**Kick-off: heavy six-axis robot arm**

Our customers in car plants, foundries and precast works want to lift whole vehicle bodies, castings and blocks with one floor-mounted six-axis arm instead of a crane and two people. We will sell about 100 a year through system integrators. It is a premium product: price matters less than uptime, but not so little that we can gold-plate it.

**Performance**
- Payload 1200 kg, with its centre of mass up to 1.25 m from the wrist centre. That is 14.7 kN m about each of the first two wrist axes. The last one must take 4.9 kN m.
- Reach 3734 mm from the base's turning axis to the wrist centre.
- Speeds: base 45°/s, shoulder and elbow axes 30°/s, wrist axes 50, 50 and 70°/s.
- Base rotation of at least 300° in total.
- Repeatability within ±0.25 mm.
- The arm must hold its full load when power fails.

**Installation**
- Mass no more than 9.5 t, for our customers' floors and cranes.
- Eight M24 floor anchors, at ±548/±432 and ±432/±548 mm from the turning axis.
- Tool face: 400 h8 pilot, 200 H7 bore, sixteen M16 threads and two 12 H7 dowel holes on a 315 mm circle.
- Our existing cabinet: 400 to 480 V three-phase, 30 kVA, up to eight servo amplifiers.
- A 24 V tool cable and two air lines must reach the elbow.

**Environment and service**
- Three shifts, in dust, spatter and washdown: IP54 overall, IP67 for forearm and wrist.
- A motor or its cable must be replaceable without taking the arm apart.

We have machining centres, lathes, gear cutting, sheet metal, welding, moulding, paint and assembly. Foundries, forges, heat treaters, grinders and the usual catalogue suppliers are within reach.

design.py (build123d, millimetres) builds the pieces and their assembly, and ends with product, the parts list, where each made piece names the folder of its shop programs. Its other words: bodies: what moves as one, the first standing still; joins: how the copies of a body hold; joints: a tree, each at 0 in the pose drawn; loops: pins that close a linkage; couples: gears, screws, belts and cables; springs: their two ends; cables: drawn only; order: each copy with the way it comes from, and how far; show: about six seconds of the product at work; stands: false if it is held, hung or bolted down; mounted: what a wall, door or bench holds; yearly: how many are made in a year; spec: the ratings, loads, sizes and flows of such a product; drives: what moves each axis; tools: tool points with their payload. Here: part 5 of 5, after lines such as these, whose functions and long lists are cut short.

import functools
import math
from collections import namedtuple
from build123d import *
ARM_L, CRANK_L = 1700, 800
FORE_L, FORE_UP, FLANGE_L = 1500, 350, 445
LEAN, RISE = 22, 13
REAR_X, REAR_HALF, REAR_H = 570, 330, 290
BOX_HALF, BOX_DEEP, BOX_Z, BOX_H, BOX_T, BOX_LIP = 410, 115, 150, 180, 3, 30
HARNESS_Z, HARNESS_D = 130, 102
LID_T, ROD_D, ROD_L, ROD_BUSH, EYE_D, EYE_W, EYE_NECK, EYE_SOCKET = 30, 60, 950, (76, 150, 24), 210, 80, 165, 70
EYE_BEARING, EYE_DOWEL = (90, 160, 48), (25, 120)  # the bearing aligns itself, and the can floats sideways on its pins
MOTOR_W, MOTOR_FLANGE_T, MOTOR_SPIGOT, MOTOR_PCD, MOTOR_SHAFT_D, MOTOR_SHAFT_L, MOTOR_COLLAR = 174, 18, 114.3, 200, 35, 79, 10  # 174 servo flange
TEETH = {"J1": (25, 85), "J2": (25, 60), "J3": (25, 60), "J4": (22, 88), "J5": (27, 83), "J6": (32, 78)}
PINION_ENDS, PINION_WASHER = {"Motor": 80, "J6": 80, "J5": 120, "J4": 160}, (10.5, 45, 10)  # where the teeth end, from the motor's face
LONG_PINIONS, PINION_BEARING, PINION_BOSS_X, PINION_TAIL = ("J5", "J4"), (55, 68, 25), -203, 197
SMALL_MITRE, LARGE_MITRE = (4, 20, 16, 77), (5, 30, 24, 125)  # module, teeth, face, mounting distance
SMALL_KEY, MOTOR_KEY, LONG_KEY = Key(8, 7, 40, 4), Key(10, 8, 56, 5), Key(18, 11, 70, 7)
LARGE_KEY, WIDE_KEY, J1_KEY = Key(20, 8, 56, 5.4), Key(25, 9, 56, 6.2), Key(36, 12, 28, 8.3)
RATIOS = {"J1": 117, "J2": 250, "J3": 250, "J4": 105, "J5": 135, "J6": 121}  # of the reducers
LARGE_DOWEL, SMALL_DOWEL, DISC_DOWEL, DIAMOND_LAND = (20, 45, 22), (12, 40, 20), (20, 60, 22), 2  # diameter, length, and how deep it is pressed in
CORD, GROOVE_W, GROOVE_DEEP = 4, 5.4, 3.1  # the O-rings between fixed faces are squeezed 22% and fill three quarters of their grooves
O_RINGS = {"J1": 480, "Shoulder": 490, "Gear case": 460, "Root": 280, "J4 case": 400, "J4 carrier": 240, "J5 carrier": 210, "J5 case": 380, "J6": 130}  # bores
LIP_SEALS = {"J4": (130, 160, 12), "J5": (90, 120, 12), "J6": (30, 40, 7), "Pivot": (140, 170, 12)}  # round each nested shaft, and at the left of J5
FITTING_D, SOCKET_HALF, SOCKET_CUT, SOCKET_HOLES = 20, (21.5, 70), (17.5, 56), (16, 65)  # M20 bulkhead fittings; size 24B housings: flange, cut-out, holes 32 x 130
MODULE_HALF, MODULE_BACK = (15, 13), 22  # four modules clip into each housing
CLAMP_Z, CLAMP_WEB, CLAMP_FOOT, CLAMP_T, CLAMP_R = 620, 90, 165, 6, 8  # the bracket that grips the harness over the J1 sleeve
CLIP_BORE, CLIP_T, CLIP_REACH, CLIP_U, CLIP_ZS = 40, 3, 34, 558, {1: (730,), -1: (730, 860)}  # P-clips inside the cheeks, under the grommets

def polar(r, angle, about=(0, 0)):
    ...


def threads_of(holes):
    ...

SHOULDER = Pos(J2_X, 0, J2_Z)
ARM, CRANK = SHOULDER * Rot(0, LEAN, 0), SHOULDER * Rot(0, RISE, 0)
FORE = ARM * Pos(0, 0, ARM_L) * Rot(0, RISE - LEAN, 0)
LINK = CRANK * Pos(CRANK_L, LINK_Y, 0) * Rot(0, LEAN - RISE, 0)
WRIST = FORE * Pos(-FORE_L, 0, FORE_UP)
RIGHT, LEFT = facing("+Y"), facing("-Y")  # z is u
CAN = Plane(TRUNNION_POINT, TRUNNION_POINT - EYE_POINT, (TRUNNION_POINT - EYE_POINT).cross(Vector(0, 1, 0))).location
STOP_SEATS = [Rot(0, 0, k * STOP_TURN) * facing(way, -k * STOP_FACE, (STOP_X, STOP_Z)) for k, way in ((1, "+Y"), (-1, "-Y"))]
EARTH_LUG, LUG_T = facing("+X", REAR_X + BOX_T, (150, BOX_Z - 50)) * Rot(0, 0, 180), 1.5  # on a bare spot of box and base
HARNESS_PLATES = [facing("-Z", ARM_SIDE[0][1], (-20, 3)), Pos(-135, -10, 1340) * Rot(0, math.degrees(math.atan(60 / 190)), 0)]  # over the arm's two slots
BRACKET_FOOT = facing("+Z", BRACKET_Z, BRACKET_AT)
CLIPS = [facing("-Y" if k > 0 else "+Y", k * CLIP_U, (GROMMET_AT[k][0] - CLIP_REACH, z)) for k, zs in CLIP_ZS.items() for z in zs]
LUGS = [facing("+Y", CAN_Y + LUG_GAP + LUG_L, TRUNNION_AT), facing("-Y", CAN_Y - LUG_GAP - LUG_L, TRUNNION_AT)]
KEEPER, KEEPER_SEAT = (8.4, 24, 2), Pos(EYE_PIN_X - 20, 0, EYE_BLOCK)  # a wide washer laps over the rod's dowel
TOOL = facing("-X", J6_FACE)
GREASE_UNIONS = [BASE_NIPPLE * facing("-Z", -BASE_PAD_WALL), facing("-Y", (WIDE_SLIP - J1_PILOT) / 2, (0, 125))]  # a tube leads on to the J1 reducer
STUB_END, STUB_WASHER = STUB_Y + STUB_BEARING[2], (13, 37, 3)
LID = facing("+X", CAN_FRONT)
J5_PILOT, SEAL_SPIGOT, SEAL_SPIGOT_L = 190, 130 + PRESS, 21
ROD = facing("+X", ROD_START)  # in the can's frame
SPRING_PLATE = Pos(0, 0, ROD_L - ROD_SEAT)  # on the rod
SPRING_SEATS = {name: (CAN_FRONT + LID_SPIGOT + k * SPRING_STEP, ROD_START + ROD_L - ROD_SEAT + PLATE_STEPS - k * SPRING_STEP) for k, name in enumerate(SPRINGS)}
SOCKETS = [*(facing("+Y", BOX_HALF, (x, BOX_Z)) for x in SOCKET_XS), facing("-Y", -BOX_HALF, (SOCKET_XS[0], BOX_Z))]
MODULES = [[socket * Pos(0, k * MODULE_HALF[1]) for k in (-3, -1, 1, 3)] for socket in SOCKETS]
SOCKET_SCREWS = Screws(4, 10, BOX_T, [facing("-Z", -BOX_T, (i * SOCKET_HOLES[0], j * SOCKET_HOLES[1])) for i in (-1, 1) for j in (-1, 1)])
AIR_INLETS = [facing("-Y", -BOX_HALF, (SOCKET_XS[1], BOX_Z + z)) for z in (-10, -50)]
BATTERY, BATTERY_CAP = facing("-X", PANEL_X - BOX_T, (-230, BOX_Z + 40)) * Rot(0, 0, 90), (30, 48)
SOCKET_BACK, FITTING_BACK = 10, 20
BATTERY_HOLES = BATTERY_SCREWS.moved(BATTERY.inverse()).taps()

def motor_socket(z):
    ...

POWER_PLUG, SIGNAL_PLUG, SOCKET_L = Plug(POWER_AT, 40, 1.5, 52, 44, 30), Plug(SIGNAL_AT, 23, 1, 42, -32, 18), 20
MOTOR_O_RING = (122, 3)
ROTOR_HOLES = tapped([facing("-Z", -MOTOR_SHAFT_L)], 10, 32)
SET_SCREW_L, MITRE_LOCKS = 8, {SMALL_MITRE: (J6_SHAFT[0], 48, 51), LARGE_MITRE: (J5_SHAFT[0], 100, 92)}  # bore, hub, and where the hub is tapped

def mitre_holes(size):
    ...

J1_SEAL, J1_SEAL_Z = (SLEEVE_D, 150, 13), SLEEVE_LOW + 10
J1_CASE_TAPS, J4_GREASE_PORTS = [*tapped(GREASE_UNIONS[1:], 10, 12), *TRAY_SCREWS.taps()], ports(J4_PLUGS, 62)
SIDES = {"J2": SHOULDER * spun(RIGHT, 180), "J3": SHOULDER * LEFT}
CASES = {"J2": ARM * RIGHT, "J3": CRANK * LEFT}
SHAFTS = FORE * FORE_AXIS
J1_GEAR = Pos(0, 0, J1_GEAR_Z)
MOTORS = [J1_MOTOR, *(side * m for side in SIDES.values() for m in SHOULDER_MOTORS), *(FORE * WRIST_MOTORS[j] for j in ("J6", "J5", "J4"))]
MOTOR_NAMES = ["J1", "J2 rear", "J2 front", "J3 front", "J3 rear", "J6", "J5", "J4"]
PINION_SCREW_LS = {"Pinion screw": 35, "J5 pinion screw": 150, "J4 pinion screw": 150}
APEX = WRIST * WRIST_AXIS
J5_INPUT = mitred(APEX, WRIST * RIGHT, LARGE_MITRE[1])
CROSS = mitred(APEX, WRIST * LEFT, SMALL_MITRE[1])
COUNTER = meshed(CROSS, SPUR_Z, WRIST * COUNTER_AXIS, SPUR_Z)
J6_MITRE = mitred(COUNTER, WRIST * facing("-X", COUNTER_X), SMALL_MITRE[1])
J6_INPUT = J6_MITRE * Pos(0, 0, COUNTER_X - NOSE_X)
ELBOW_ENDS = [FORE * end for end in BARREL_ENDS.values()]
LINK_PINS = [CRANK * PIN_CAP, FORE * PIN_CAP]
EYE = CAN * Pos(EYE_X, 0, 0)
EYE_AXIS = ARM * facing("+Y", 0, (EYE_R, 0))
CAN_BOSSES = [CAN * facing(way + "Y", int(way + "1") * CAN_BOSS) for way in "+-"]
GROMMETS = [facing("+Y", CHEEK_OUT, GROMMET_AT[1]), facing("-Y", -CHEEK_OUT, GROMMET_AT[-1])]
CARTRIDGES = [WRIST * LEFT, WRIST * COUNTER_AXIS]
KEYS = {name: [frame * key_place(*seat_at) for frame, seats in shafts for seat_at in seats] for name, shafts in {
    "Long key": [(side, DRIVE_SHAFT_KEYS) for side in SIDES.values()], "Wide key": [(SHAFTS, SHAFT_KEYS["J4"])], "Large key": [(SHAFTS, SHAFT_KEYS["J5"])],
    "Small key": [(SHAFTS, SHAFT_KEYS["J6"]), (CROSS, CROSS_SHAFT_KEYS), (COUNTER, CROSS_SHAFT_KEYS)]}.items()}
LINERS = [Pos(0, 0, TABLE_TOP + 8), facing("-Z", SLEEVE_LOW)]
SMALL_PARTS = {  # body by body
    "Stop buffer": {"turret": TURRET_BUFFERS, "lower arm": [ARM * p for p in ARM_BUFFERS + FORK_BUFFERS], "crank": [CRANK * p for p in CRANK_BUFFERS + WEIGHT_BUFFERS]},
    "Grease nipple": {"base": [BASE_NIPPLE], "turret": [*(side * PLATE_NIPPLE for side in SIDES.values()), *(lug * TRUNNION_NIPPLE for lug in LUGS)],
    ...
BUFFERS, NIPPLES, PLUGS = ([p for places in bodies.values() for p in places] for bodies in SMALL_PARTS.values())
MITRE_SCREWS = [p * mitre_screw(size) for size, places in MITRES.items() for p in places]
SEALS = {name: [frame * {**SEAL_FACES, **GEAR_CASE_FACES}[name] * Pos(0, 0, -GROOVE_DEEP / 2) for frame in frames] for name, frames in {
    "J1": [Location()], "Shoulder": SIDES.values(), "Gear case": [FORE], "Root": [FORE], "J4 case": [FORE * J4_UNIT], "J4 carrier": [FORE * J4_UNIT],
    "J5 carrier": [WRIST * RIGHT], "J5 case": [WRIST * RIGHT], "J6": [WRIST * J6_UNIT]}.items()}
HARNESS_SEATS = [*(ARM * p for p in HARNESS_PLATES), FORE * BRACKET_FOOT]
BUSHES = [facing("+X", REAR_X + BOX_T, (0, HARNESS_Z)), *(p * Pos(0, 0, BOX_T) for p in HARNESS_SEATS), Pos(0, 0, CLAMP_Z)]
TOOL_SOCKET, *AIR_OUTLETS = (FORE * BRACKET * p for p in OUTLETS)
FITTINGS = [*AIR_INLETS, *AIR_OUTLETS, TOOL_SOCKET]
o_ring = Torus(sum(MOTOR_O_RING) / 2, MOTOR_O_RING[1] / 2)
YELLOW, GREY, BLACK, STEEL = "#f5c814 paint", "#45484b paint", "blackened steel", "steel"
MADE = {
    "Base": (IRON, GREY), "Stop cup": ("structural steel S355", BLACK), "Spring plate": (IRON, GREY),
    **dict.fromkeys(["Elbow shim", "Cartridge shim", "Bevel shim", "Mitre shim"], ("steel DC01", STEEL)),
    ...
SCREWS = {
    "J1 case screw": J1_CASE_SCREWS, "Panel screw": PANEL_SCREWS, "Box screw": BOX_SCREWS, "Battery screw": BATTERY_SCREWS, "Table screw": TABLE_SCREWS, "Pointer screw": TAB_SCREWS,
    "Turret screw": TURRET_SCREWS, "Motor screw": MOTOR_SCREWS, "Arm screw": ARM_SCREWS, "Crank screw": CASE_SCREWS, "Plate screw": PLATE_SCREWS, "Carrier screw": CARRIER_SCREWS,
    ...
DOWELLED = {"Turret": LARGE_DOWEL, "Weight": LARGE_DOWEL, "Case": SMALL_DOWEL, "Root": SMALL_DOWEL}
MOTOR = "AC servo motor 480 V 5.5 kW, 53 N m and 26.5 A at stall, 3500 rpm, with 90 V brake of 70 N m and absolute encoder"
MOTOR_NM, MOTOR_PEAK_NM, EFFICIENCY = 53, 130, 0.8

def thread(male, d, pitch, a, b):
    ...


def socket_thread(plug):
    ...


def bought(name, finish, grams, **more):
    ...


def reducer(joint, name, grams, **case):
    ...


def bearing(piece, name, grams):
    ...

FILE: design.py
PIECES = {
    **{name: {"folder": name.lower().replace(" ", "_"), "material": material, "finish": finish} for name, (material, finish) in MADE.items()},
    **{name: {"bought": f"ISO4762 M{s.m}x{s.length}", "finish": BLACK} for name, s in SCREWS.items()},
    **{name: {"bought": f"ISO4762 M10x{length}", "finish": BLACK} for name, length in PINION_SCREW_LS.items()},
    "Cap screw": {"bought": "ISO7380 M8x20", "finish": BLACK},
    "Mitre set screw": {"bought": f"ISO4026 M8x{SET_SCREW_L}"}, "Spur screw": {"bought": "ISO10642 M6x20"},
    "Clinch nut": {"bought": "CLINCH M6"},
    "Bevel circlip": bought("circlip DIN 471, 70 x 2.5", BLACK, 22, material="spring steel", flexible=True),
    "Bevel snap ring": bought("flat snap ring for bores SB 110, 110 x 2.5", BLACK, 29, material="spring steel", flexible=True),
    **{f"{name} O-ring": {"bought": f"ORING {bore}x{CORD}", "material": "rubber NBR"} for name, bore in O_RINGS.items()},
    **{f"{name} dowel": {"bought": "ISO2338 {}x{}".format(*size)} for name, size in DOWELLED.items()},
    **{f"{name} diamond pin": bought("hardened and ground diamond locating pin, {} x {}".format(*size), STEEL, {LARGE_DOWEL: 82, SMALL_DOWEL: 27}[size], material="steel")
       for name, size in DOWELLED.items()},
    "Disc dowel": bought("heavy-duty coiled spring pin ISO 8748, {} x {}".format(*DISC_DOWEL), STEEL, 110, material="spring steel"),
    "Rod dowel": bought("hardened and ground dowel ISO 8734 A, {} x {}".format(*EYE_DOWEL), STEEL, 460, material="steel"),
    "Keeper washer": bought("wide washer ISO 7093, {} x {} x {}".format(*KEEPER), BLACK, 6, material="steel"),
    "Stub washer": bought("wide washer ISO 7093, {} x {} x {}".format(*STUB_WASHER), BLACK, 22, material="steel"),
    "Motor stator": bought(MOTOR, "#1a1b1c paint", 25000, threads=socket_thread(POWER_PLUG)),
    "Motor rotor": bought(MOTOR, STEEL, 10000, threads=threads_of(ROTOR_HOLES)),
    "Motor brake": bought(MOTOR, "#1a1b1c paint", 6000),
    "Motor encoder": bought(MOTOR, "#d3211c plastic", 900, threads=socket_thread(SIGNAL_PLUG)),
    "Motor seal": {"bought": f"ORING {MOTOR_O_RING[0]}x{MOTOR_O_RING[1]}", "material": "rubber NBR"},
    **{piece: bought(name, "black plastic", grams, threads=thread(False, p.thread, p.pitch, (0, 0, 4), (0, 0, SOCKET_L))) for piece, name, grams, p in (
        ("Power plug", "M40 angled power and brake plug, keyed, 630 V 70 A", 380, POWER_PLUG), ("Encoder plug", "M23 angled signal plug, keyed, 12 poles", 130, SIGNAL_PLUG))},
    **reducer("J1", "hollow cycloidal reducer 940, ratio 117, with main bearings", (330000, 430000, 11000), threads=threads_of(J1_CASE_TAPS)),
    **reducer("Shoulder", "cycloidal reducer 724, ratio 250, with main bearings", (110000, 140000, 2200)),
    **reducer("J4", "hollow cycloidal reducer 504, ratio 105, with main bearings", (52000, 66000, 2000), threads=threads_of(J4_GREASE_PORTS)),
    **reducer("J5", "cycloidal reducer 452, ratio 135, with main bearings", (33000, 66000, 6000)),
    **reducer("J6", "cycloidal reducer 350, ratio 121, with main bearings", (50000, 52000, 1500)),
    **bearing("Stub", "toroidal roller bearing C 3036, 180 x 280 x 74, non-locating, greased, with sealing rings", 17000),
    **bearing("Elbow", "tapered roller bearing 32040, 200 x 310 x 70, with sealing ring", 19000),
    **bearing("Pin", "matched pair of tapered roller bearings 32018, back to back on 6 spacers, 90 x 140 x 70, sealed", 3800),
    **bearing("Eye", "spherical roller bearing BS2-2218 2RS, 90 x 160 x 48, sealed", 3700),
    **bearing("Small", "ball bearing 6306 2RS C3, 30 x 72 x 19", 350),
    **bearing("Bevel", "ball bearing 6014 2RS C3, 70 x 110 x 20", 600),
    **bearing("Wheel", "cylindrical roller bearing NU 1014 C4, 70 x 110 x 20, greased, with sealing rings", 700),
    **bearing("Large", "ball bearing 61928 C3, 140 x 190 x 24", 1700),
    **bearing("Needle", "needle roller and three-point ball bearing NKIB 5906, 30 x 47 x 25, locating both ways", 150),
    **bearing("Pivot", "full complement cylindrical roller bearing NCF 2926, 130 x 180 x 30", 2300),
    "Pinion bearing": bought("needle roller bearing without inner ring NK 55/25, {} x {} x {}".format(*PINION_BEARING), STEEL, 180, material="steel"),
    "Large mitre gear": bought("stock mitre gear, module 5, 30 teeth, hardened and ground", STEEL, 3300, material="steel", threads=threads_of(mitre_holes(LARGE_MITRE))),
    "Small mitre gear": bought("stock mitre gear, module 4, 20 teeth, hardened and ground", STEEL, 720, material="steel", threads=threads_of(mitre_holes(SMALL_MITRE))),
    **{f"{size} key": bought("parallel key DIN 6885 A {}x{}x{}".format(*key), STEEL, grams, material="steel")
       for size, key, grams in (("Long", LONG_KEY, 103), ("Wide", WIDE_KEY, 89), ("Large", LARGE_KEY, 65), ("Small", SMALL_KEY, 17))},
    "Spur washer": bought("countersunk shaft end washer 38 x 4 for M6", BLACK, 32, material="steel"),
    "Pinion washer": bought("hardened shaft end washer {} x {} x {}".format(*PINION_WASHER), BLACK, 118, material="steel"),
    "Sleeve seal": bought("radial shaft seal {} x {} x {}".format(*J1_SEAL), "black rubber", 150, material="rubber NBR"),
    **{piece: bought("radial shaft seal {} x {} x {}".format(*LIP_SEALS[size]), "black rubber", grams, material="rubber NBR")
       for piece, size, grams in (("J4 shaft seal", "J4", 110), ("J5 shaft seal", "J5", 85), ("J6 shaft seal", "J6", 8), ("Pivot seal", "Pivot", 120))},
    "Sleeve liner": bought("push-in conduit end bush for a 96 bore", "black plastic", 70, material="PA6"),
    "Rod wiper": bought("rod wiper seal 60 x 72 x 7", "black rubber", 12, material="rubber NBR"),
    "Grommet": bought("split cable grommet for a 56 hole", "black rubber", 70, material="rubber NBR"),
    "Stop buffer": bought("polyurethane stop buffer 60 x 32 with M12 stud", "black rubber", 190, threads=thread(True, 12, 1.75, (0, 0, 0), (0, 0, -16))),
    "Grease nipple": bought("grease nipple DIN 71412 A, M10x1.5", BLACK, 12, material="steel", threads=thread(True, 10, 1.5, (0, 0, 0), (0, 0, -9))),
    "Grease plug": bought("flush hex socket screw plug M10x1.5, with sealing compound", BLACK, 4, material="steel", threads=thread(True, 10, 1.5, (0, 0, 0), (0, 0, -8))),
    "Grease union": bought("straight M10 union for an 8 grease tube", "zinc steel", 30, material="steel", threads=thread(True, 10, 1.5, (0, 0, 0), (0, 0, -9))),
    "Harness bush": bought("split strain-relief bush for a 96 hole", "black rubber", 170, material="rubber NBR"),
    "Cable clip": bought("rubber-lined P-clip DIN 3016, 40 x 20, for M8", "zinc steel", 35, material="steel"),
    "Edge seal": bought("self-adhesive foam sealing strip 8 x 7", "black rubber", 12, material="foam"),
    **{f"{use} {part}": bought(f"rear-screwed bulkhead socket size 24B, keyed, with four clip-in modules of {poles}", *rest, **more)
       for use, poles in (("Power", "3 poles of 70 A, 2 of 10 A and earth"), ("Signal", "50 poles"))
       for part, *rest, more in (("socket", "#2b2d2f paint", 320, {"threads": threads_of(SOCKET_SCREWS.taps(8))}), ("module", "black plastic", 50, {}))},
    "Air union": bought("M20 bulkhead union for a 10 air hose, 10 bar", "zinc steel", 60, threads=thread(True, FITTING_D, 1.5, (0, 0, 0), (0, 0, -FITTING_BACK))),
    "Tool socket": bought("M23 bulkhead socket for the tool, keyed, 19 poles, 24 V 2 A", "zinc steel", 70, threads=thread(True, FITTING_D, 1.5, (0, 0, 0), (0, 0, -FITTING_BACK))),
    "Fitting nut": bought("lock nut M20x1.5", "zinc steel", 9, material="steel", threads=thread(False, FITTING_D, 1.5, (0, 0, 0), (0, 0, 6))),
    "Earth lug": bought("ring terminal M8 for 10 mm2", "zinc steel", 7, material="copper"),
    "Battery case": bought("panel battery case with 4 D cells, 0.5 A fuse, lead and a cap that opens outside, 6 V encoder backup", "black plastic", 750, threads=threads_of(BATTERY_HOLES)),
}


def one(*pieces):
    return [f"{piece}-1" for piece in pieces]


def copies(piece, *numbers):
    return [f"{piece}-{n}" for n in numbers]


def pair(*pieces):
    return [c for piece in pieces for c in copies(piece, 1, 2)]


def screws(name, k=0):
    """The copies of a screw pattern's k-th use."""
    count = len(SCREWS[name].places)
    return copies(name, *range(k * count + 1, (k + 1) * count + 1))


def pins(name, n=1):
    return [f"{name} dowel-{n}", f"{name} diamond pin-{n}"]


def rings(piece, n=1):
    return [f"{piece} bearing inner-{n}", f"{piece} bearing outer-{n}"]


def motor_screw_copies(n):
    return copies("Motor screw", *range(4 * n - 3, 4 * n + 1))


def motor_cases(*numbers):
    return [c for n in numbers for c in (*(f"{piece}-{n}" for piece in ("Motor stator", "Motor brake", "Motor encoder", "Motor seal", "Power plug", "Encoder plug")), *motor_screw_copies(n))]


def pinion_of(n):
    """A motor's pinion, washer and screw."""
    joint = MOTOR_NAMES[n - 1]
    return [f"{joint} pinion-1" if n > 5 else f"Motor pinion-{n}", f"Pinion washer-{n}", f"{joint} pinion screw-1" if n > 6 else f"Pinion screw-{n}"]


def small_parts(body):
    """The buffers, nipples and plugs that a body carries."""
    return [f"{piece}-{n}" for piece, bodies in SMALL_PARTS.items() for n, on in enumerate((on for on, places in bodies.items() for _ in places), 1) if on == body]


def pivot(n):
    return [*(f"{piece}-{n}" for piece in ("Link pin", "Pin sleeve", "Pin cap", "Pin screw", "Sleeve screw", "Pin bearing inner")), *screws("Pin cap screw", n - 1)]


def cross_drive(n):
    return [*(f"{piece}-{n}" for piece in ("Cross shaft", "Wrist spur", "Spur washer", "Spur screw")), f"Small mitre gear-{n + 1}", f"Mitre set screw-{n + 3}",
            *copies("Small key", 2 * n + 1, 2 * n + 2), *copies("Small bearing inner", 2 * n + 1, 2 * n + 2)]


BODIES = {
    "base": one("Base", "J1 reducer case"),
    "turret": [*one("J1 reducer carrier", "Table", "Cable sleeve", "J1 pointer", "Turret", "J1 O-ring"), *pins("Turret"), *small_parts("turret"), *motor_cases(1, 2, 3, 4, 5),
               *pair("Grommet", "Shoulder reducer carrier", "Motor plate", "Small bearing outer", "Trunnion pin", "Shoulder O-ring", "Sleeve liner", "Cheek screw"),
               "Harness clamp-1", "Harness bush-5", *screws("Clamp screw"), *copies("Cable clip", 1, 2, 3), *screws("Clip screw"),
               *screws("Table screw"), *screws("Pointer screw"), *screws("Turret screw"), *(c for name in ("Plate screw", "Carrier screw", "Trunnion screw") for k in (0, 1) for c in screws(name, k))],
    "lower arm": [*one("Lower arm", "Shoulder reducer case", "Stub bearing outer", "Eye pin", "Eye washer", "Eye screw", "Eye bearing inner", "Left elbow cap", "Right elbow cap"),
                  *pair("Elbow bearing outer"), *screws("Arm screw"), *copies("Cap screw", *range(1, 13)), *small_parts("lower arm"),
                  *pair("Harness plate"), *copies("Harness bush", 2, 3), *screws("Harness screw"), *screws("Harness screw", 1), *copies("Stub washer", 1, 2, 3), *screws("Stub screw")],
    "crank": [*one("Crank", "Stub bearing inner", "Outer weight", "Inner weight"), "Shoulder reducer case-2", *screws("Crank screw"), *screws("Outer weight screw"), *screws("Inner weight screw"),
              *pair("Weight dowel", "Weight diamond pin"), *pivot(1), *small_parts("crank"), *copies("Stub washer", 4, 5, 6), *screws("Stub screw", 1)],
    "link": ["Link-1", *pair("Pin bearing outer"), *small_parts("link")],
    "balancer": [*one("Balancer can", "Balancer lid", "Guide tube", "Guide bush", "Tail bush", "Rod wiper", "Port cover", "Outer spring", "Middle spring", "Inner spring"),
                 *pair("Trunnion bush"), *screws("Bush screw"), *screws("Lid screw"), *screws("Port screw"), *small_parts("balancer")],
    "balancer rod": [*one("Balancer rod", "Rod eye", "Rod dowel", "Keeper washer", "Keeper screw", "Spring plate", "Eye bearing outer"), *screws("Rod screw")],
    "forearm": [*one("Elbow housing", "Gear case", "Forearm", "J4 reducer case", "Large bearing outer", "Wheel bearing outer", "J4 shaft seal"), *pivot(2),
                *pair("Elbow bearing inner", "Elbow trunnion", "Elbow shim", "Pinion bearing"), *pins("Case"), *pins("Root"), *small_parts("forearm"),
                *screws("Elbow screw"), *screws("Elbow screw", 1), *screws("Gear case screw"), *screws("Root screw"), *screws("Ring screw"), *motor_cases(6, 7, 8),
                *one("Gear case O-ring", "Root O-ring", "J4 case O-ring", "Tool bracket", "Tool socket"), "Harness bush-4",
                *screws("Harness screw", 2), *copies("Air union", 3, 4), *copies("Fitting nut", 3, 4, 5)],
    "wrist": [*one("J4 reducer carrier", "Wrist body", "Bevel sleeve", "Bevel shim", "Bevel bearing outer", "Bevel snap ring", "J5 reducer carrier", "Cartridge", "Cartridge shim", "Pivot bearing inner"),
              *copies("Small bearing outer", 3, 4), *screws("Bevel screw"), *screws("Wrist screw"), *screws("Disc screw"), *screws("Cartridge screw"),
              *one("J4 carrier O-ring", "J5 carrier O-ring", "Seal sleeve"), *copies("Disc dowel", 1, 2, 3, 4), *small_parts("wrist")],
    "tilt": [*one("Tilt housing", "J5 reducer case", "Round cover", "Oval gasket", "Oval cover", "J6 reducer case", "Counter cartridge", "Pivot bearing outer", "Pivot seal"),
             "Cartridge shim-2", *copies("Small bearing outer", 5, 6), *screws("Round cover screw"), *screws("Oval cover screw"), *screws("Drum screw"), *screws("Counter screw"),
             *one("J5 case O-ring", "J6 O-ring"), *small_parts("tilt")],
    "flange": [*one("J6 reducer carrier", "Tool flange"), *screws("Tool flange screw")],
    "J1 input": one("J1 reducer input", "J1 gear"),
    **{f"{j} input": [*(f"{piece}-{n}" for piece in ("Shoulder reducer input", "Drive shaft", "Shoulder gear", "Small bearing inner")), *copies("Long key", 2 * n - 1, 2 * n)]
       for n, j in ((1, "J2"), (2, "J3"))},
    "J4 shaft": [*one("J4 shaft", "J4 gear", "J4 reducer input", "Large bearing inner", "J5 shaft seal"), *pair("Wide key"), "Wheel bearing outer-3"],
    "J5 shaft": [*one("J5 shaft", "J5 gear", "Large mitre gear", "Bevel bearing inner", "Mitre set screw", "Needle bearing outer", "J6 shaft seal", "Bevel circlip"), *pair("Large key"),
                 "Wheel bearing outer-2", "Wheel bearing inner-3"],
    "J6 shaft": [*one("J6 shaft", "J6 gear", "Small mitre gear", "Mitre shim", "Needle bearing inner"), "Mitre set screw-3", *pair("Small key", "Wheel bearing inner")],
    "J5 input": ["J5 reducer input-1", "Large mitre gear-2", "Mitre set screw-2"],
    "cross shaft": cross_drive(1),
    "countershaft": cross_drive(2),
    "J6 input": ["J6 reducer input-1", "Small mitre gear-4", "Mitre set screw-6"],
    **{f"{name} rotor": [f"Motor rotor-{n}", *pinion_of(n)] for n, name in enumerate(MOTOR_NAMES, 1)},
}

PRESSED = [
    *(one(piece, seat_in) for piece, seat_in in (
        ("Sleeve seal", "J1 reducer case"), ("J1 gear", "J1 reducer input"), ("Cable sleeve", "Table"), ("Eye pin", "Lower arm"), ("Eye bearing outer", "Rod eye"), ("Rod dowel", "Rod eye"),
        ("Stub bearing outer", "Lower arm"), ("Stub bearing inner", "Crank"), ("Guide tube", "Balancer lid"), ("Tail bush", "Guide tube"), ("Rod wiper", "Guide bush"),
        ("J4 gear", "J4 shaft"), ("J5 gear", "J5 shaft"), ("J6 gear", "J6 shaft"), ("J4 shaft seal", "Gear case"), ("J5 shaft seal", "J4 gear"), ("J6 shaft seal", "J5 shaft"),
        ("Large bearing inner", "J4 gear"), ("Needle bearing inner", "J6 shaft"), ("Needle bearing outer", "J5 shaft"),
        ("Bevel bearing inner", "J5 shaft"), ("Bevel bearing outer", "Bevel sleeve"), ("Pivot bearing inner", "Cartridge"), ("Pivot bearing outer", "Tilt housing"), ("Pivot seal", "Tilt housing"),
        ("Seal sleeve", "Wrist body"))),
    *((f"{piece}-{n}", seat_in.format(n)) for n in (1, 2) for piece, seat_in in (
        ("Grommet", "Turret-1"), ("Sleeve liner", "Cable sleeve-1"),
        ("Trunnion bush", "Balancer can-1"), ("Pin bearing outer", "Link-1"), ("Elbow bearing outer", "Lower arm-1"), ("Elbow bearing inner", "Elbow trunnion-{}"),
        ("Shoulder gear", "Drive shaft-{}"), ("Small bearing inner", "Drive shaft-{}"), ("Small bearing outer", "Motor plate-{}"))),
    *zip(copies("Wheel bearing inner", 1, 2, 3), one("J6 gear", "J6 gear", "J5 shaft")), *zip(copies("Wheel bearing outer", 2, 3), one("J5 gear", "J4 gear")),
    *(joined for n, cartridge in enumerate(one("Cartridge", "Counter cartridge"), 1) for k in (2 * n + 1, 2 * n + 2) for joined in zip(rings("Small", k), (f"Cross shaft-{n}", cartridge))),
    *((c, seat_in) for name, seat_in in (("Turret", "Table-1"), ("Case", "Elbow housing-1"), ("Root", "Gear case-1")) for c in pins(name)),
    *((c, "Crank-1") for n in (1, 2) for c in pins("Weight", n)), *((c, "Connector box-1") for c in copies("Clinch nut", 1, 2, 3, 4)),
    *((c, seat_in) for c in copies("Disc dowel", 1, 2, 3, 4) for seat_in in one("J5 reducer carrier", "Wrist body")),
    *((f"Harness bush-{n}", c) for n, c in enumerate(["Connector box-1", *pair("Harness plate"), *one("Tool bracket", "Harness clamp")], 1)),
]


def spot(place, x=0, y=0, z=0):
    return [round(v, 4) for v in (place * Pos(x, y, z)).position]


def way(place, x=0, y=0, z=1):
    return [round(v, 7) for v in (place * Pos(x, y, z)).position - place.position]


def hinge(name, on, moves, place, **more):
    return {"name": name, "type": "hinge", "on": on, "moves": moves, "at": spot(place), "axis": way(place), **more}


def idler(body, on, place):
    return hinge(body, on, body, place)


# J2 counts forward and J3 upward. The controller also keeps the elbow between 24 and 160 degrees, which couples their limits: a range can't say so
J2_RANGE, J3_RANGE = [LEAN - 60, LEAN + 100], [-130 - RISE, 35 - RISE]
ROTOR_BODIES = ["turret"] * 5 + ["forearm"] * 3
JOINTS = [
    hinge("J1", "base", "turret", Location(), range=[-165, 165]),
    hinge("J2", "turret", "lower arm", SHOULDER * LEFT, range=J2_RANGE, after={"J3": -38}),
    hinge("J3", "turret", "crank", SHOULDER * RIGHT, range=J3_RANGE, after={"J2": 69}),
    hinge("elbow", "lower arm", "forearm", FORE * RIGHT),
    hinge("link foot", "crank", "link", LINK * RIGHT),
    hinge("trunnion", "turret", "balancer", CAN * RIGHT),
    {"name": "rod stroke", "type": "slide", "on": "balancer", "moves": "balancer rod", "at": spot(CAN), "axis": way(CAN, -1, 0, 0), "range": [-32, 372]},
    hinge("J4", "forearm", "wrist", APEX, range=[-360, 360]),
    hinge("J5", "wrist", "tilt", WRIST * RIGHT, range=[-120, 120]),
    hinge("J6", "tilt", "flange", WRIST * TOOL, range=[-360, 360]),
    idler("J1 input", "turret", J1_GEAR), idler("J2 input", "turret", SHOULDER * LEFT), idler("J3 input", "turret", SHOULDER * RIGHT),
    idler("J4 shaft", "forearm", SHAFTS), idler("J5 shaft", "forearm", SHAFTS), idler("J6 shaft", "forearm", SHAFTS), idler("J5 input", "wrist", WRIST * RIGHT),
    idler("cross shaft", "tilt", CROSS), idler("countershaft", "tilt", COUNTER), idler("J6 input", "tilt", J6_INPUT),
    *(idler(f"{name} rotor", on, place) for name, on, place in zip(MOTOR_NAMES, ROTOR_BODIES, MOTORS)),
]


def couple(follows, drive, ratio, a, b, **more):
    return {"follows": follows, "drive": drive, "ratio": ratio, "between": [a, b], **more}


# The wrist is a differential: the J5 shaft also turns with J4, and the J6 shaft with J4 and J5. A couple takes one drive only
FIRST_STAGE = {joint: wheel / pinion for joint, (pinion, wheel) in TEETH.items()}

COUPLES = [
    couple("J1 input", "J1", RATIOS["J1"], "J1 reducer input-1", "J1 reducer carrier-1", unit=True),
    *(couple(f"{j} input", j, RATIOS[j], f"Shoulder reducer input-{n}", f"Shoulder reducer case-{n}", unit=True) for n, j in ((1, "J2"), (2, "J3"))),
    couple("J4 shaft", "J4", RATIOS["J4"], "J4 reducer input-1", "J4 reducer carrier-1", unit=True),
    *(couple(f"{j} input", j, RATIOS[j], f"{j} reducer input-1", f"{j} reducer {part}-1", unit=True) for j, part in (("J5", "case"), ("J6", "carrier"))),
    couple("J5 shaft", "J5 input", -1, "Large mitre gear-1", "Large mitre gear-2"),
    couple("countershaft", "J6 input", -1, "Small mitre gear-3", "Small mitre gear-4"),
    couple("cross shaft", "countershaft", -1, "Wrist spur-1", "Wrist spur-2"),
    couple("J6 shaft", "cross shaft", -1, "Small mitre gear-1", "Small mitre gear-2"),
    couple("J1 rotor", "J1 input", -FIRST_STAGE["J1"], "Motor pinion-1", "J1 gear-1"),
    *(couple(f"{MOTOR_NAMES[n - 1]} rotor", f"{MOTOR_NAMES[n - 1][:2]} input", FIRST_STAGE["J2"], f"Motor pinion-{n}", f"Shoulder gear-{n // 2}") for n in (2, 3, 4, 5)),
    *(couple(f"{j} rotor", f"{j} shaft", -FIRST_STAGE[j], pinion_of(n)[0], f"{j} gear-1") for n, j in ((6, "J6"), (7, "J5"), (8, "J4"))),
]


def drive(joint, speed, numbers, most=(math.inf, math.inf), **more):
    """most: the rated and peak torque at the reducer's input to which the amplifier limits the motor."""
    rated, peak = (round(min(len(numbers) * FIRST_STAGE[joint] * motor, limit) * RATIOS[joint] * EFFICIENCY, -2) for motor, limit in zip((MOTOR_NM, MOTOR_PEAK_NM), most))
    return {"joint": joint, "by": [f"Motor {part}-{numbers[0]}" for part in ("stator", "rotor")], "rated": rated, "peak": peak, "speed": speed, "brake": True, **more}


# At full reach with 1200 kg, J2 holds 58 kN m less the balancer's 14, and J3 holds 33. Full wrist loads are 14.7, 14.7 and 4.9 kN m, and the wrist's own weight adds 0.6.
# The rated torque is what a drive holds for good, up to 1000 rpm. At top speed it is for the seconds of a move, and the controller keeps each motor's mean within 5.5 kW.
# J2 and J3 each have two motors on one wheel: the first is named, and the rating is that of both
TRAIN_NM = {"J4": (math.inf, 445), "J5": (math.inf, 345), "J6": (70, 140)}  # what the wrist's keys, mitres and bearings bear, steadily and for seconds
DRIVES = [drive("J1", 45, [1]), drive("J2", 30, [2, 3]), drive("J3", 30, [4, 5]), drive("J4", 50, [8], TRAIN_NM["J4"]),
          drive("J5", 50, [7], TRAIN_NM["J5"], **{"with": "J4"}), drive("J6", 70, [6], TRAIN_NM["J6"], **{"with": "J5"})]


# ---- Order of assembly

def put(names, place=Location(), travel=400, towards=(0, 0, 1)):
    return {"put": [names] if isinstance(names, str) else names, "from": way(place, *towards), "travel": travel}


def first(*names):
    return {"put": list(names)}


def screwed(name, frame=Location(), k=0):
    return put(screws(name, k), frame * SCREWS[name].places[0], SCREWS[name].length + 3)


def led(names, *moves):
    return {"put": [names] if isinstance(names, str) else names, "path": list(moves)}


def screwed_from_aside(name, frame, aside):
    """Screws that come in sideways, half from each side, to stand before their holes."""
    pattern, side = SCREWS[name], lambda p: 1 if p.position.dot(Vector(*aside)) > 0 else -1
    return [led([c for c, p in zip(screws(name), pattern.places) if side(p) == k], way(frame * pattern.places[0], z=pattern.length + pattern.m + 2), way(frame, *Vector(*aside) * k))
            for k in (1, -1)]


def built(name, steps, *how):
    """A group that is built aside and then put in."""
    return [{"group": name, "steps": steps}, put("@" + name, *how)]


def keyed(name, n):
    return put(f"{name}-{n}", KEYS[name][n - 1], 15)


def o_ring(name, n=1, travel=20):
    return put(f"{name} O-ring-{n}", SEALS[name][n - 1], travel)


def locked(n):
    return put(f"Mitre set screw-{n}", MITRE_SCREWS[n - 1], 20)


def unit(joint, n=1):
    return [f"{joint} reducer {part}-{n}" for part in ("case", "carrier", "input")]


BACK, ALONG = (0, 0, -1), (1, 0, 0)


def motor_steps(n):
    place, (pinion, washer, screw) = MOTORS[n - 1], pinion_of(n)
    steps = [first(*(f"Motor {part}-{n}" for part in ("stator", "rotor", "brake", "encoder"))), put(f"Motor seal-{n}", place, 90, BACK), put(pinion, place, 90, BACK),
             put(washer, place, 20, BACK), put(screw, place, 160, BACK)]
    return [*built(f"motor {n}", steps, place, 230), put(motor_screw_copies(n), place, 45)]


def shoulder_drive_steps(n, side):
    """The shaft goes in with its plate: it finds the reducer's socket first, and then the plate finds its two pilots."""
    shaft = [first(f"Drive shaft-{n}"), keyed("Long key", 2 * n - 1), keyed("Long key", 2 * n), put(f"Shoulder gear-{n}", side, 120), put(rings("Small", n), side, 30)]
    plate = [first(f"Motor plate-{n}"), *built(f"drive shaft {n}", shaft, side, 220, BACK)]
    return [o_ring("Shoulder", n, 220), *built(f"motor plate {n}", plate, side, 280), screwed("Plate screw", side, n - 1), screwed("Carrier screw", side, n - 1),
            *motor_steps(2 * n), *motor_steps(2 * n + 1)]


def cartridge_steps(n, place, cartridge, screw):
    steps = [first(f"Cross shaft-{n}"), put(rings("Small", 2 * n + 1), place, 80, BACK), put(rings("Small", 2 * n + 2), place, 70), keyed("Small key", 2 * n + 2),
             put(f"{cartridge}-1", place, 170), *([put(rings("Pivot"), place, 190, BACK)] if n == 1 else []), keyed("Small key", 2 * n + 1),
             put(f"Small mitre gear-{n + 1}", place, 70, BACK), locked(n + 3)]
    return [put(f"Cartridge shim-{n}", place, 80), *built(f"cartridge {n}", steps, place, 240), screwed(screw, CARTRIDGES[n - 1])]


def spur_steps(n, place):
    return [put(f"Wrist spur-{n}", place, 60), put(f"Spur washer-{n}", place, 10), put(f"Spur screw-{n}", place, 25)]


def fitting_steps(*numbers):
    names = [*copies("Air union", 1, 2, 3, 4), "Tool socket-1"]
    return [put([names[n - 1] for n in numbers], FITTINGS[numbers[0] - 1], 30), put(copies("Fitting nut", *numbers), FITTINGS[numbers[0] - 1], 30, BACK)]


def socket_steps(n, place):
    """The housing goes on from outside; its screws and modules come in through the open box."""
    (use, k), inside = ("Power", n) if n < 3 else ("Signal", 1), (way(place, z=-75), [150, 0, 0])
    return [put(f"{use} socket-{k}", place, 30), led(screws("Socket screw", n - 1), *inside), *(led(c, *inside) for c in copies(f"{use} module", *range(4 * k - 3, 4 * k + 1)))]


def nipple_steps(*numbers):
    return [put(f"Grease nipple-{n}", NIPPLES[n - 1], 20) for n in numbers]


def plug_steps(*numbers):
    return [put(f"Grease plug-{n}", PLUGS[n - 1], 12) for n in numbers]


def bush_step(n, travel=30):
    return put(f"Harness bush-{n}", BUSHES[n - 1], travel)


def pivot_steps(n, place):
    return [put(f"Link pin-{n}", place, 220), put(f"Pin sleeve-{n}", place, 90, BACK), screwed("Sleeve screw", place, n - 1), put(f"Pin cap-{n}", place, 30),
            screwed("Pin screw", place, n - 1), screwed("Pin cap screw", place, n - 1)]


ORDER = [
    first("Base-1"), *(step for n, p in enumerate(STOP_SEATS, 1) for step in (put(f"Stop cup-{n}", p, 80), put(f"Stop screw-{n}", p, 100))),
    *built("J1 reducer", [first(*unit("J1")), put("J1 gear-1"), put("Sleeve seal-1", Location(), 100, BACK), put("Harness tray-1", Location(), 20, BACK), screwed("Tray screw")]),
    screwed("J1 case screw"), *(put(f"Grease union-{n}", p, 12) for n, p in enumerate(GREASE_UNIONS, 1)), o_ring("J1"),
    *built("table", [first("Table-1"), put("Cable sleeve-1"), *(put(f"Sleeve liner-{n}", p, 40) for n, p in enumerate(LINERS, 1)), put(pins("Turret"))]), screwed("Table screw"),
    *plug_steps(1), put("J1 pointer-1", Location(), 200, (-1, 0, 0)), screwed("Pointer screw"), put("Turret-1"),
    put(screws("Turret screw"), travel=1400), *motor_steps(1),
    led(one("Power plug", "Encoder plug"), [0, 25, 0], [0, 0, 1400]),
    {"group": "harness clamp", "steps": [first("Harness clamp-1"), bush_step(5)]}, led("@harness clamp", [0, 0, 30], [-80, 0, 0], [0, 0, 1400]), put(screws("Clamp screw"), travel=1400),
    *(led(f"{piece}-{n}", way(p, z=40), [0, -p.position.Y / 4, 0], [0, 0, 1100]) for n, p in enumerate(CLIPS, 1) for piece in ("Cable clip", "Clip screw")),
    *built("shoulder", [
        first("Lower arm-1"), put("Eye pin-1", EYE_AXIS, 200),
        *(step for n, p in enumerate(HARNESS_SEATS[:2], 1) for step in (put(f"Harness plate-{n}", p, 700), screwed("Harness screw", p, n - 1), bush_step(n + 1, 700))),
        *built("rod eye", [first("Rod eye-1"), put(rings("Eye"), EYE_AXIS, 90)], EYE_AXIS, 100, BACK), put("Eye washer-1", EYE_AXIS, 30, BACK), screwed("Eye screw", EYE_AXIS),
        *built("crank", [
            first("Crank-1"), put(pins("Weight"), LEFT, 30), put("Outer weight-1", LEFT, 50), put(screws("Outer weight screw"), RIGHT, 300),
            put(pins("Weight", 2), RIGHT, 30), put("Inner weight-1", RIGHT, 50), screwed("Inner weight screw", CRANK),
            *built("link", [first("Link-1"), *(put(rings("Pin", n), LEFT, 100) for n in (1, 2)), *plug_steps(8, 9)], LINK, 600),
            *pivot_steps(1, LINK_PINS[0]), put(rings("Stub"), RIGHT, 100), put(copies("Stub washer", 4, 5, 6), RIGHT, 10), put(screws("Stub screw", 1), RIGHT, 30)], LEFT, 600),
        *(led(c, way(LEFT, z=lift), way(ARM, -700, 0, 0)) for piece, lift in (("Stub washer", 5), ("Stub screw", 28)) for c in copies(piece, 1, 2, 3)),
        put(unit("Shoulder", 1), RIGHT, 100), screwed("Arm screw", CASES["J2"]), put(unit("Shoulder", 2), LEFT, 100), screwed("Crank screw", CASES["J3"])], Location(), 1000),
    *shoulder_drive_steps(1, SIDES["J2"]), *shoulder_drive_steps(2, SIDES["J3"]),
    # A press closes the balancer, and a jack through its port holds the rod out against 28 kN until the eye is dowelled; an order can't name these
    *built("balancer", [
        first("Balancer rod-1"), put("Spring plate-1", CAN, 30, ALONG), screwed("Rod screw", CAN * ROD * SPRING_PLATE), put(one("Outer spring", "Middle spring", "Inner spring"), CAN * LID, ROD_L, BACK),
        *built("lid", [first("Balancer lid-1"), put("Guide tube-1", CAN * LID, 100), put("Tail bush-1", CAN * LID, 70), put("Guide bush-1", CAN * LID, 110, BACK),
                       screwed("Bush screw", CAN * LID), put("Rod wiper-1", CAN * LID, 20, BACK), *nipple_steps(6)], CAN * LID, 600, BACK),
        put("Balancer can-1", CAN, 900, ALONG), screwed("Lid screw", CAN), put("Port cover-1", CAN, 20, ALONG), screwed("Port screw", CAN),
        *(put(f"Trunnion bush-{n}", p, 40) for n, p in enumerate(CAN_BOSSES, 1))], CAN, 900, ALONG),
    *(step for n, lug in enumerate(LUGS, 1) for step in (
        *built(f"trunnion pin {n}", [first(f"Trunnion pin-{n}"), *plug_steps(n + 1), *nipple_steps(n + 3)], lug, 130), screwed("Trunnion screw", lug, n - 1))),
    *(led(c, way(EYE, z=420), way(EYE, 1800, 0, 0)) for c in one("Rod dowel", "Keeper washer", "Keeper screw")),
    *built("elbow", [first("Elbow housing-1"), *built("tool bracket", [first("Tool bracket-1"), bush_step(4), *fitting_steps(3, 4, 5)], FORE, 600),
                     screwed("Harness screw", HARNESS_SEATS[2], 2)], ARM, 600),
    *(step for n, (end, cap) in enumerate(zip(ELBOW_ENDS, ("Left", "Right")), 1) for step in (
        put(f"Elbow shim-{n}", end, 130), *built(f"elbow trunnion {n}", [first(f"Elbow trunnion-{n}"), put(rings("Elbow", n), end, 120, BACK)], end, 130),
        screwed("Elbow screw", end, n - 1), put(f"{cap} elbow cap-1", end, 20), put(copies("Cap screw", *range(6 * n - 5, 6 * n + 1)), end, 25))),
    *pivot_steps(2, LINK_PINS[1]),
    *built("wrist shafts", [
        first("J5 shaft-1"), put("J6 shaft seal-1", SHAFTS, 20), keyed("Large key", 2), put("J5 gear-1", SHAFTS, 100),
        *built("J6 shaft", [first("J6 shaft-1"), keyed("Small key", 2), put("J6 gear-1", SHAFTS, 100), put(rings("Wheel", 1), SHAFTS, 30), put(rings("Wheel", 2), SHAFTS, FORE_L, BACK)], SHAFTS, FORE_L),
        *built("J4 shaft", [first("J4 shaft-1"), keyed("Wide key", 2), put("J4 gear-1", SHAFTS, 100), put(rings("Wheel", 3), SHAFTS, 80), put("J5 shaft seal-1", SHAFTS, 20),
                            put(rings("Large"), SHAFTS, FORE_L, BACK)], SHAFTS, FORE_L, BACK),
        put(rings("Needle"), SHAFTS, 90, BACK)], SHAFTS, 200, BACK),
    put(pins("Case"), SHAFTS, 50, BACK),
    *built("gear case", [first("Gear case-1"), put("J4 shaft seal-1", SHAFTS, 30, BACK), put(pins("Root"), SHAFTS, 30, BACK), put(pair("Pinion bearing"), SHAFTS, 120),
                         o_ring("Gear case"), o_ring("Root")], SHAFTS, FORE_L, BACK),
    screwed("Gear case screw", FORE), put("Forearm-1", SHAFTS, FORE_L, BACK), *screwed_from_aside("Root screw", FORE, (0, 600, 0)), keyed("Wide key", 1),
    *built("J4 reducer", [first(*unit("J4")), o_ring("J4 case", travel=30), o_ring("J4 carrier")], SHAFTS, 600, BACK), screwed("Ring screw", FORE),
    *motor_steps(6), *motor_steps(7), *motor_steps(8),
    put("Bevel circlip-1", APEX, 100, BACK), put("Bevel shim-1", APEX, 450, BACK),
    *built("bevel sleeve", [first("Bevel sleeve-1"), put(rings("Bevel"), APEX, 40, BACK), put("Bevel snap ring-1", APEX, 20, BACK)], APEX, 450, BACK), screwed("Bevel screw", WRIST),
    keyed("Large key", 1), put("Large mitre gear-1", APEX, 120, BACK), locked(1), put("Mitre shim-1", APEX, 80, BACK),
    led("Small key-1", way(APEX, 5, 0, 0), way(APEX, z=-80)), put("Small mitre gear-1", APEX, 80, BACK), locked(3),
    *built("wrist", [
        first("Tilt housing-1"), put("Pivot seal-1", CROSS, 100),
        {"group": "wrist body", "steps": [first("Wrist body-1"), put("Seal sleeve-1", CROSS, 30)]}, led("@wrist body", way(WRIST, 0, SEAL_SPIGOT_L - 2, 0), way(APEX, z=450)),
        *built("J5 reducer", [first(*unit("J5")), put("Large mitre gear-2", J5_INPUT, 80, BACK), locked(2), o_ring("J5 carrier", travel=70), o_ring("J5 case", travel=45)],
               WRIST * RIGHT, 200),
        *screwed_from_aside("Disc screw", WRIST, (0, 0, 400)),
        *(led(copies("Disc dowel", n, n + 1), way(WRIST * LEFT, z=80), way(WRIST, z=400 * k)) for n, k in ((1, 1), (3, -1))),
        put("Round cover-1", WRIST * RIGHT, 60), screwed("Round cover screw", WRIST),
        *cartridge_steps(1, CROSS, "Cartridge", "Cartridge screw"), *cartridge_steps(2, COUNTER, "Counter cartridge", "Counter screw"), *spur_steps(1, CROSS), *spur_steps(2, COUNTER),
        put("Oval gasket-1", CROSS, 20), put("Oval cover-1", CROSS, 20), screwed("Oval cover screw", WRIST),
        *built("J6 reducer", [first(*unit("J6")), put("Small mitre gear-4", J6_MITRE, 70, BACK),
                              led("Mitre set screw-6", way(MITRE_SCREWS[5], z=24), way(J6_MITRE, z=-2), way(MITRE_SCREWS[5], z=250)), o_ring("J6", travel=45)], J6_MITRE, 100), screwed("Drum screw", WRIST),
        put("Tool flange-1", J6_MITRE, 30), screwed("Tool flange screw", WRIST * TOOL)], APEX, 450, BACK),
    *screwed_from_aside("Wrist screw", WRIST, (0, 0, 400)),
    *built("connector box", [first("Connector box-1"), put(copies("Clinch nut", 1, 2, 3, 4), Location(), 20, (-1, 0, 0)), bush_step(1, 130),
                             *(step for n, p in enumerate(SOCKETS, 1) for step in socket_steps(n, p)), *fitting_steps(1, 2),
                             put("Edge seal-1", Location(), 20), put("Edge seal-2", Location(), 20, BACK)], Location(), 150, ALONG),
    screwed("Box screw"), put("Earth lug-1", EARTH_LUG, 150), screwed("Earth screw"),
    *built("connector panel", [first("Connector panel-1"), put("Battery case-1", BATTERY, 150), screwed("Battery screw")], Location(), 150, ALONG),
    screwed("Panel screw"), screwed("Cheek screw"), *nipple_steps(1, 2, 3, 7), *plug_steps(4, 5, 6, 7, *range(10, len(PLUGS) + 1)),
    *(put(f"Grommet-{n}", p, 50) for n, p in enumerate(GROMMETS, 1)), *(put(f"Stop buffer-{n}", p, 20) for n, p in enumerate(BUFFERS, 1)),
    *(put([f"Power plug-{n}", f"Encoder plug-{n}"], m * motor_socket(0), 20) for n, m in enumerate(MOTORS[1:], 2)),
]


# ---- Harness. The cabinet (400 to 480 V, three phases, 30 kVA) holds the breaker, the fuses, the amplifiers, the brake outputs and the stop circuit, which cuts all of them.
# Power sockets, motor rail: up to 480 V from eight servo amplifiers, 26.5 A steady and 65 A for 3 s each, against 425 V of back EMF at top speed; brake rail: 90 V DC, 0.5 A each.
#   One screened cable (4 x 10 and 2 x 0.75 mm2, good for 27 A in this bundle) runs to each power plug: J1, J2 rear and front, J3 front and rear, J6, J5 and J4.
#   Its earth core bonds the motor and the link that carries it; box and base have their own earth lug.
# Signal socket, encoder rail: 5 V, 0.3 A each, from the servo card, and 6 V backup from the battery case.
#   One screened cable runs to each encoder plug, with the serial line and the motor's thermistor.
#   Tool rail: 24 V DC, 2 A, with eight inputs and eight outputs, in one cable to the tool socket on the elbow. Two air hoses run beside it.
# The harness is gripped at the box and on the bracket over the sleeve. J1 twists only the 1.1 m between them, which lies in the tray, by 150 degrees a metre; all branches leave beyond it.
# The shoulder's leads cross the turret under the crank's sweep, and climb in clips inside the cheeks. The arch to the lower arm is 250 longer than J2 ever needs.
# Each lead is made up and tested on the bench, from its plug to its module (one for each power lead; the encoder leads share one for each branch).
#   With the split bushes and grommets out, it is drawn in from the motor, module first: that is 40 across its corners, and the narrowest hole 56.
POWER_D, SIGNAL_D, AIR_D, CORE_RING, POWER_RING, SIGNAL_RING, TRUNK_Z, TRUNK_BEND = 19, 8, 10, 7, 25.5, 34, 48, 110
HERE = Location()
TRUNK = [("base", HERE, (REAR_X + 5, 0, HARNESS_Z), (-1, 0, 0)), ("base", HERE, (385, 0, TRUNK_Z), (-1, 0, 0)), ("base", HERE, (TRUNK_BEND, 0, TRUNK_Z), (-1, 0, 0)),
         ("base", HERE, (0, 0, TRUNK_Z + TRUNK_BEND), (0, 0, 1)), ("turret", HERE, (0, 0, CLAMP_Z + 15), (0, 0, 1))]
ARM_WAY = [("turret", HERE, (0, 0, 780), (0, 0, 1)), ("turret", HERE, (-130, 0, 910), (-1, 0, 0)), ("turret", HERE, (-430, 0, 820), (-1, 0, 0)),
           ("turret", HERE, (-595, 0, 1000), (0, 0, 1)), ("lower arm", ARM, (-20, 3, -135), (0, 0, 1)),
           ("lower arm", ARM, (-20, 3, -85), (0, 0, 1)), ("lower arm", ARM, (-190, -10, 650), (0, 0, 1)), ("lower arm", ARM * HARNESS_PLATES[1], (0, 0, -35), (0, 0, 1)),
           ("lower arm", ARM * HARNESS_PLATES[1], (0, 0, 20), (0, 0, 1)), ("forearm", FORE, (-30, 0, -50), (0.75, 0, 0.65))]
ELBOW_WAY = [("forearm", FORE * BRACKET_FOOT, (0, 0, z), (0, 0, 1)) for z in (-30, 15)]


def point(body, frame, at, heading):
    return [body, spot(frame, *at), way(frame, *Vector(*heading).normalized())]


def in_bundle(stations, r, angle):
    u, v = polar(r, angle)
    return [point(body, frame, Vector(*at) + Vector(0, u, 0) + Vector(heading[2], 0, -heading[0]).normalized() * v, heading) for body, frame, at, heading in stations]


def from_box(place, back, r, angle):
    """From the back of a module or fitting along the box, on the left under the battery case, and then through base and sleeve."""
    (u, v), side = polar(r, angle), way(place)[1]
    bend = 77 - 0.7 * side * u
    x, along = REAR_X + 5 + bend, (0, -side, 0)
    low = [point("base", HERE, (x, BATTERY.position.Y + y, HARNESS_Z - 20 + v), along) for y in (-75, 70)] if side < 0 else []
    return [point("base", place, (0, 0, -back), BACK), *low, point("base", HERE, (x, u + side * bend, HARNESS_Z + v), along), *in_bundle(TRUNK, r, angle)]


def line(d, through, finish="black rubber"):
    return {"d": d, "finish": finish, "through": through}


def motor_cable(n, power):
    motor, body, plug, r = MOTORS[n - 1], ROTOR_BODIES[n - 1], POWER_PLUG if power else SIGNAL_PLUG, POWER_RING if power else SIGNAL_RING
    angle, toward = (67.5, 22.5, 337.5, 157.5, 202.5, 247.5, 112.5, 292.5)[n - 1] + (0 if power else 22.5), 1 if power else -1
    module = MODULES[polar(1, angle)[0] > 0][(0, 1, 2, 1, 2, 3, 0, 3)[n - 1]] if power else MODULES[2][min(n // 2, 3)]
    through = from_box(module, MODULE_BACK, r, angle)
    end = plug.at + plug.tail
    if 2 <= n <= 5:
        grommet, k = GROMMETS[n // 2 - 1], 1 if n % 2 else -1
        u, v = (10 * k, 0) if power else (0, 14 * k)
        side, x = round(way(grommet)[1]), grommet.position.X + u
        climb = side * (CLIP_U - CLIP_T - CLIP_BORE / 2 - v)
        through += [point(body, HERE, (-92 + u, side * 60, 735 + v), (-0.9, side * 0.45, 0)), point(body, HERE, (-180 + u, side * 135, 660 + v), (-0.25, side * 0.5, -0.8)),
                    point(body, HERE, (x - 20 * (side < 0), side * 400, 550 + v), (0, side, 0)), *(point(body, HERE, (x, climb, z), (0, 0, 1)) for z in (CLIP_ZS[side][0] - 15, grommet.position.Z - 62)),
                    point(body, grommet, (u, -side * v, -37), (0, 0, 1)), point(body, grommet, (u, -side * v, 10), (0, 0, 1)),
                    point(body, motor, (0, -MOTOR_W / 2 - plug.bend - 40, end + toward * (85 if power else 50)), (0, 0.7, -toward))]
    else:  # up the motor's side, in the channel that its cut corners leave
        k, z = -1 if n in (1, 6, 8) else 1, (225 if power else 165) - 22 * (n == 8) * (not power) + 22 * (n == 8) * power
        over = [point(body, HERE, at, heading) for at, heading in (((105, 10, 725 + 15 * (not power)), (1, 0.1, 0)), ((185, 75, 665), (0, 0.7, -0.7)))]
        through += in_bundle(ARM_WAY + ELBOW_WAY, r, angle) if n > 1 else over
        through += [point(body, motor, (125 * k, -20, z), (0, -1, 0.15 * toward)), point(body, motor, (80 * k, -112, z), (-0.7 * k, -0.7, 0))]
    return line(POWER_D if power else SIGNAL_D, [*through, point(body, motor, (0, -MOTOR_W / 2 - plug.bend, end), (0, 0, -toward))])


def tool_line(d, start, back, end, angle, finish):
    y = (FORE.inverse() * end).position.Y
    return line(d, [*from_box(start, back, CORE_RING, angle), *in_bundle(ARM_WAY, CORE_RING, angle),
                    point("forearm", FORE, (115, 0.7 * y, 85), (0.8, y / 400, 0.55)), point("forearm", end, (0, 0, -FITTING_BACK), (0, 0, 1))], finish)


CABLES = [
    *(motor_cable(n, power) for n in range(1, 9) for power in (True, False)),
    tool_line(SIGNAL_D, MODULES[2][3], MODULE_BACK, TOOL_SOCKET, 0, "black rubber"),
    *(tool_line(AIR_D, a, FITTING_BACK, b, angle, "#2a62b8 plastic") for a, b, angle in zip(AIR_INLETS, AIR_OUTLETS, (120, 240))),
    line(5, [point("base", BATTERY, (0, -72, 45), (0, -1, 0)), point("base", HERE, (REAR_X + 45, -60, BOX_Z + 50), (-1, 0, 0.2)),  # a loop of 200 lets the panel come off
             point("base", HERE, (REAR_X + 25, -230, BOX_Z + 30), (0, -1, -0.2)), point("base", MODULES[2][0], (-8, 0, -MODULE_BACK), (0, 0, 1))]),
    line(6, [point("base", EARTH_LUG, (-34, 0, 4.6), (-1, 0, 0)), point("base", SOCKETS[0], (0, 54, -SOCKET_BACK), (0, 0, 1))], "#7fb82a plastic"),
    line(8, [point("base", GREASE_UNIONS[0], (0, 0, 22), (0, 0, 1)), point("base", GREASE_UNIONS[1], (0, 0, 22), BACK)], "#e8e4d8 plastic"),
]

product = {
    "name": "Six-axis robot, 1200 kg payload",
    "yearly": 100,
    "pieces": PIECES,
    "bodies": BODIES,
    "joins": [*([a, b, "press"] for a, b in PRESSED), *([c, "Connector box-1", "glue"] for c in pair("Edge seal")),
              *([c, "Gear case-1", "glue"] for c in (*pair("Pinion bearing"), "Large bearing outer-1")), [*one("Wheel bearing outer", "Elbow housing"), "glue"]],
    "joints": JOINTS,
    "loops": [{"between": ["link", "forearm"], "at": spot(LINK, z=ARM_L), "axis": [0, 1, 0]}, {"between": ["balancer rod", "lower arm"], "at": spot(EYE), "axis": [0, 1, 0]}],
    "couples": COUPLES,
    "springs": [{"copy": f"{name.capitalize()} spring-1", "from": ["balancer", spot(CAN, foot)], "to": ["balancer rod", spot(CAN, head)]} for name, (foot, head) in SPRING_SEATS.items()],
    "drives": DRIVES,
    "tools": [{"on": "Tool flange-1", "at": spot(WRIST, -FLANGE_L), "payload_kg": 1200}],
    "cables": CABLES,
    "order": ORDER,
    "show": [{"move": {"J1": -45, "J2": 55, "J3": -35, "J5": -68}, "seconds": 2}, {"move": {"J2": 20, "J3": -5, "J5": -98}, "seconds": 1},
             {"move": {"J1": 125, "J6": 180}, "seconds": 2.5}, {"move": {"J2": 60, "J3": -25, "J4": 90, "J5": 30}, "seconds": 1.5},
             {"move": dict.fromkeys(RATIOS, 0), "seconds": 2}],
    "stands": False,
    "mounted": ["Base-1"],
    # The body is IP54, which is the figure given here; forearm and wrist, with their O-rings and lip seals, are IP67
    "spec": {"grams": 8_600_000, "ip": 54, "mates": [["Tool flange-1", "PCD 315"]],
             "loads": [{"joint": j, "newton_metres": moment} for j, moment in (("J4", 14700), ("J5", 14700), ("J6", 4900))]},
}
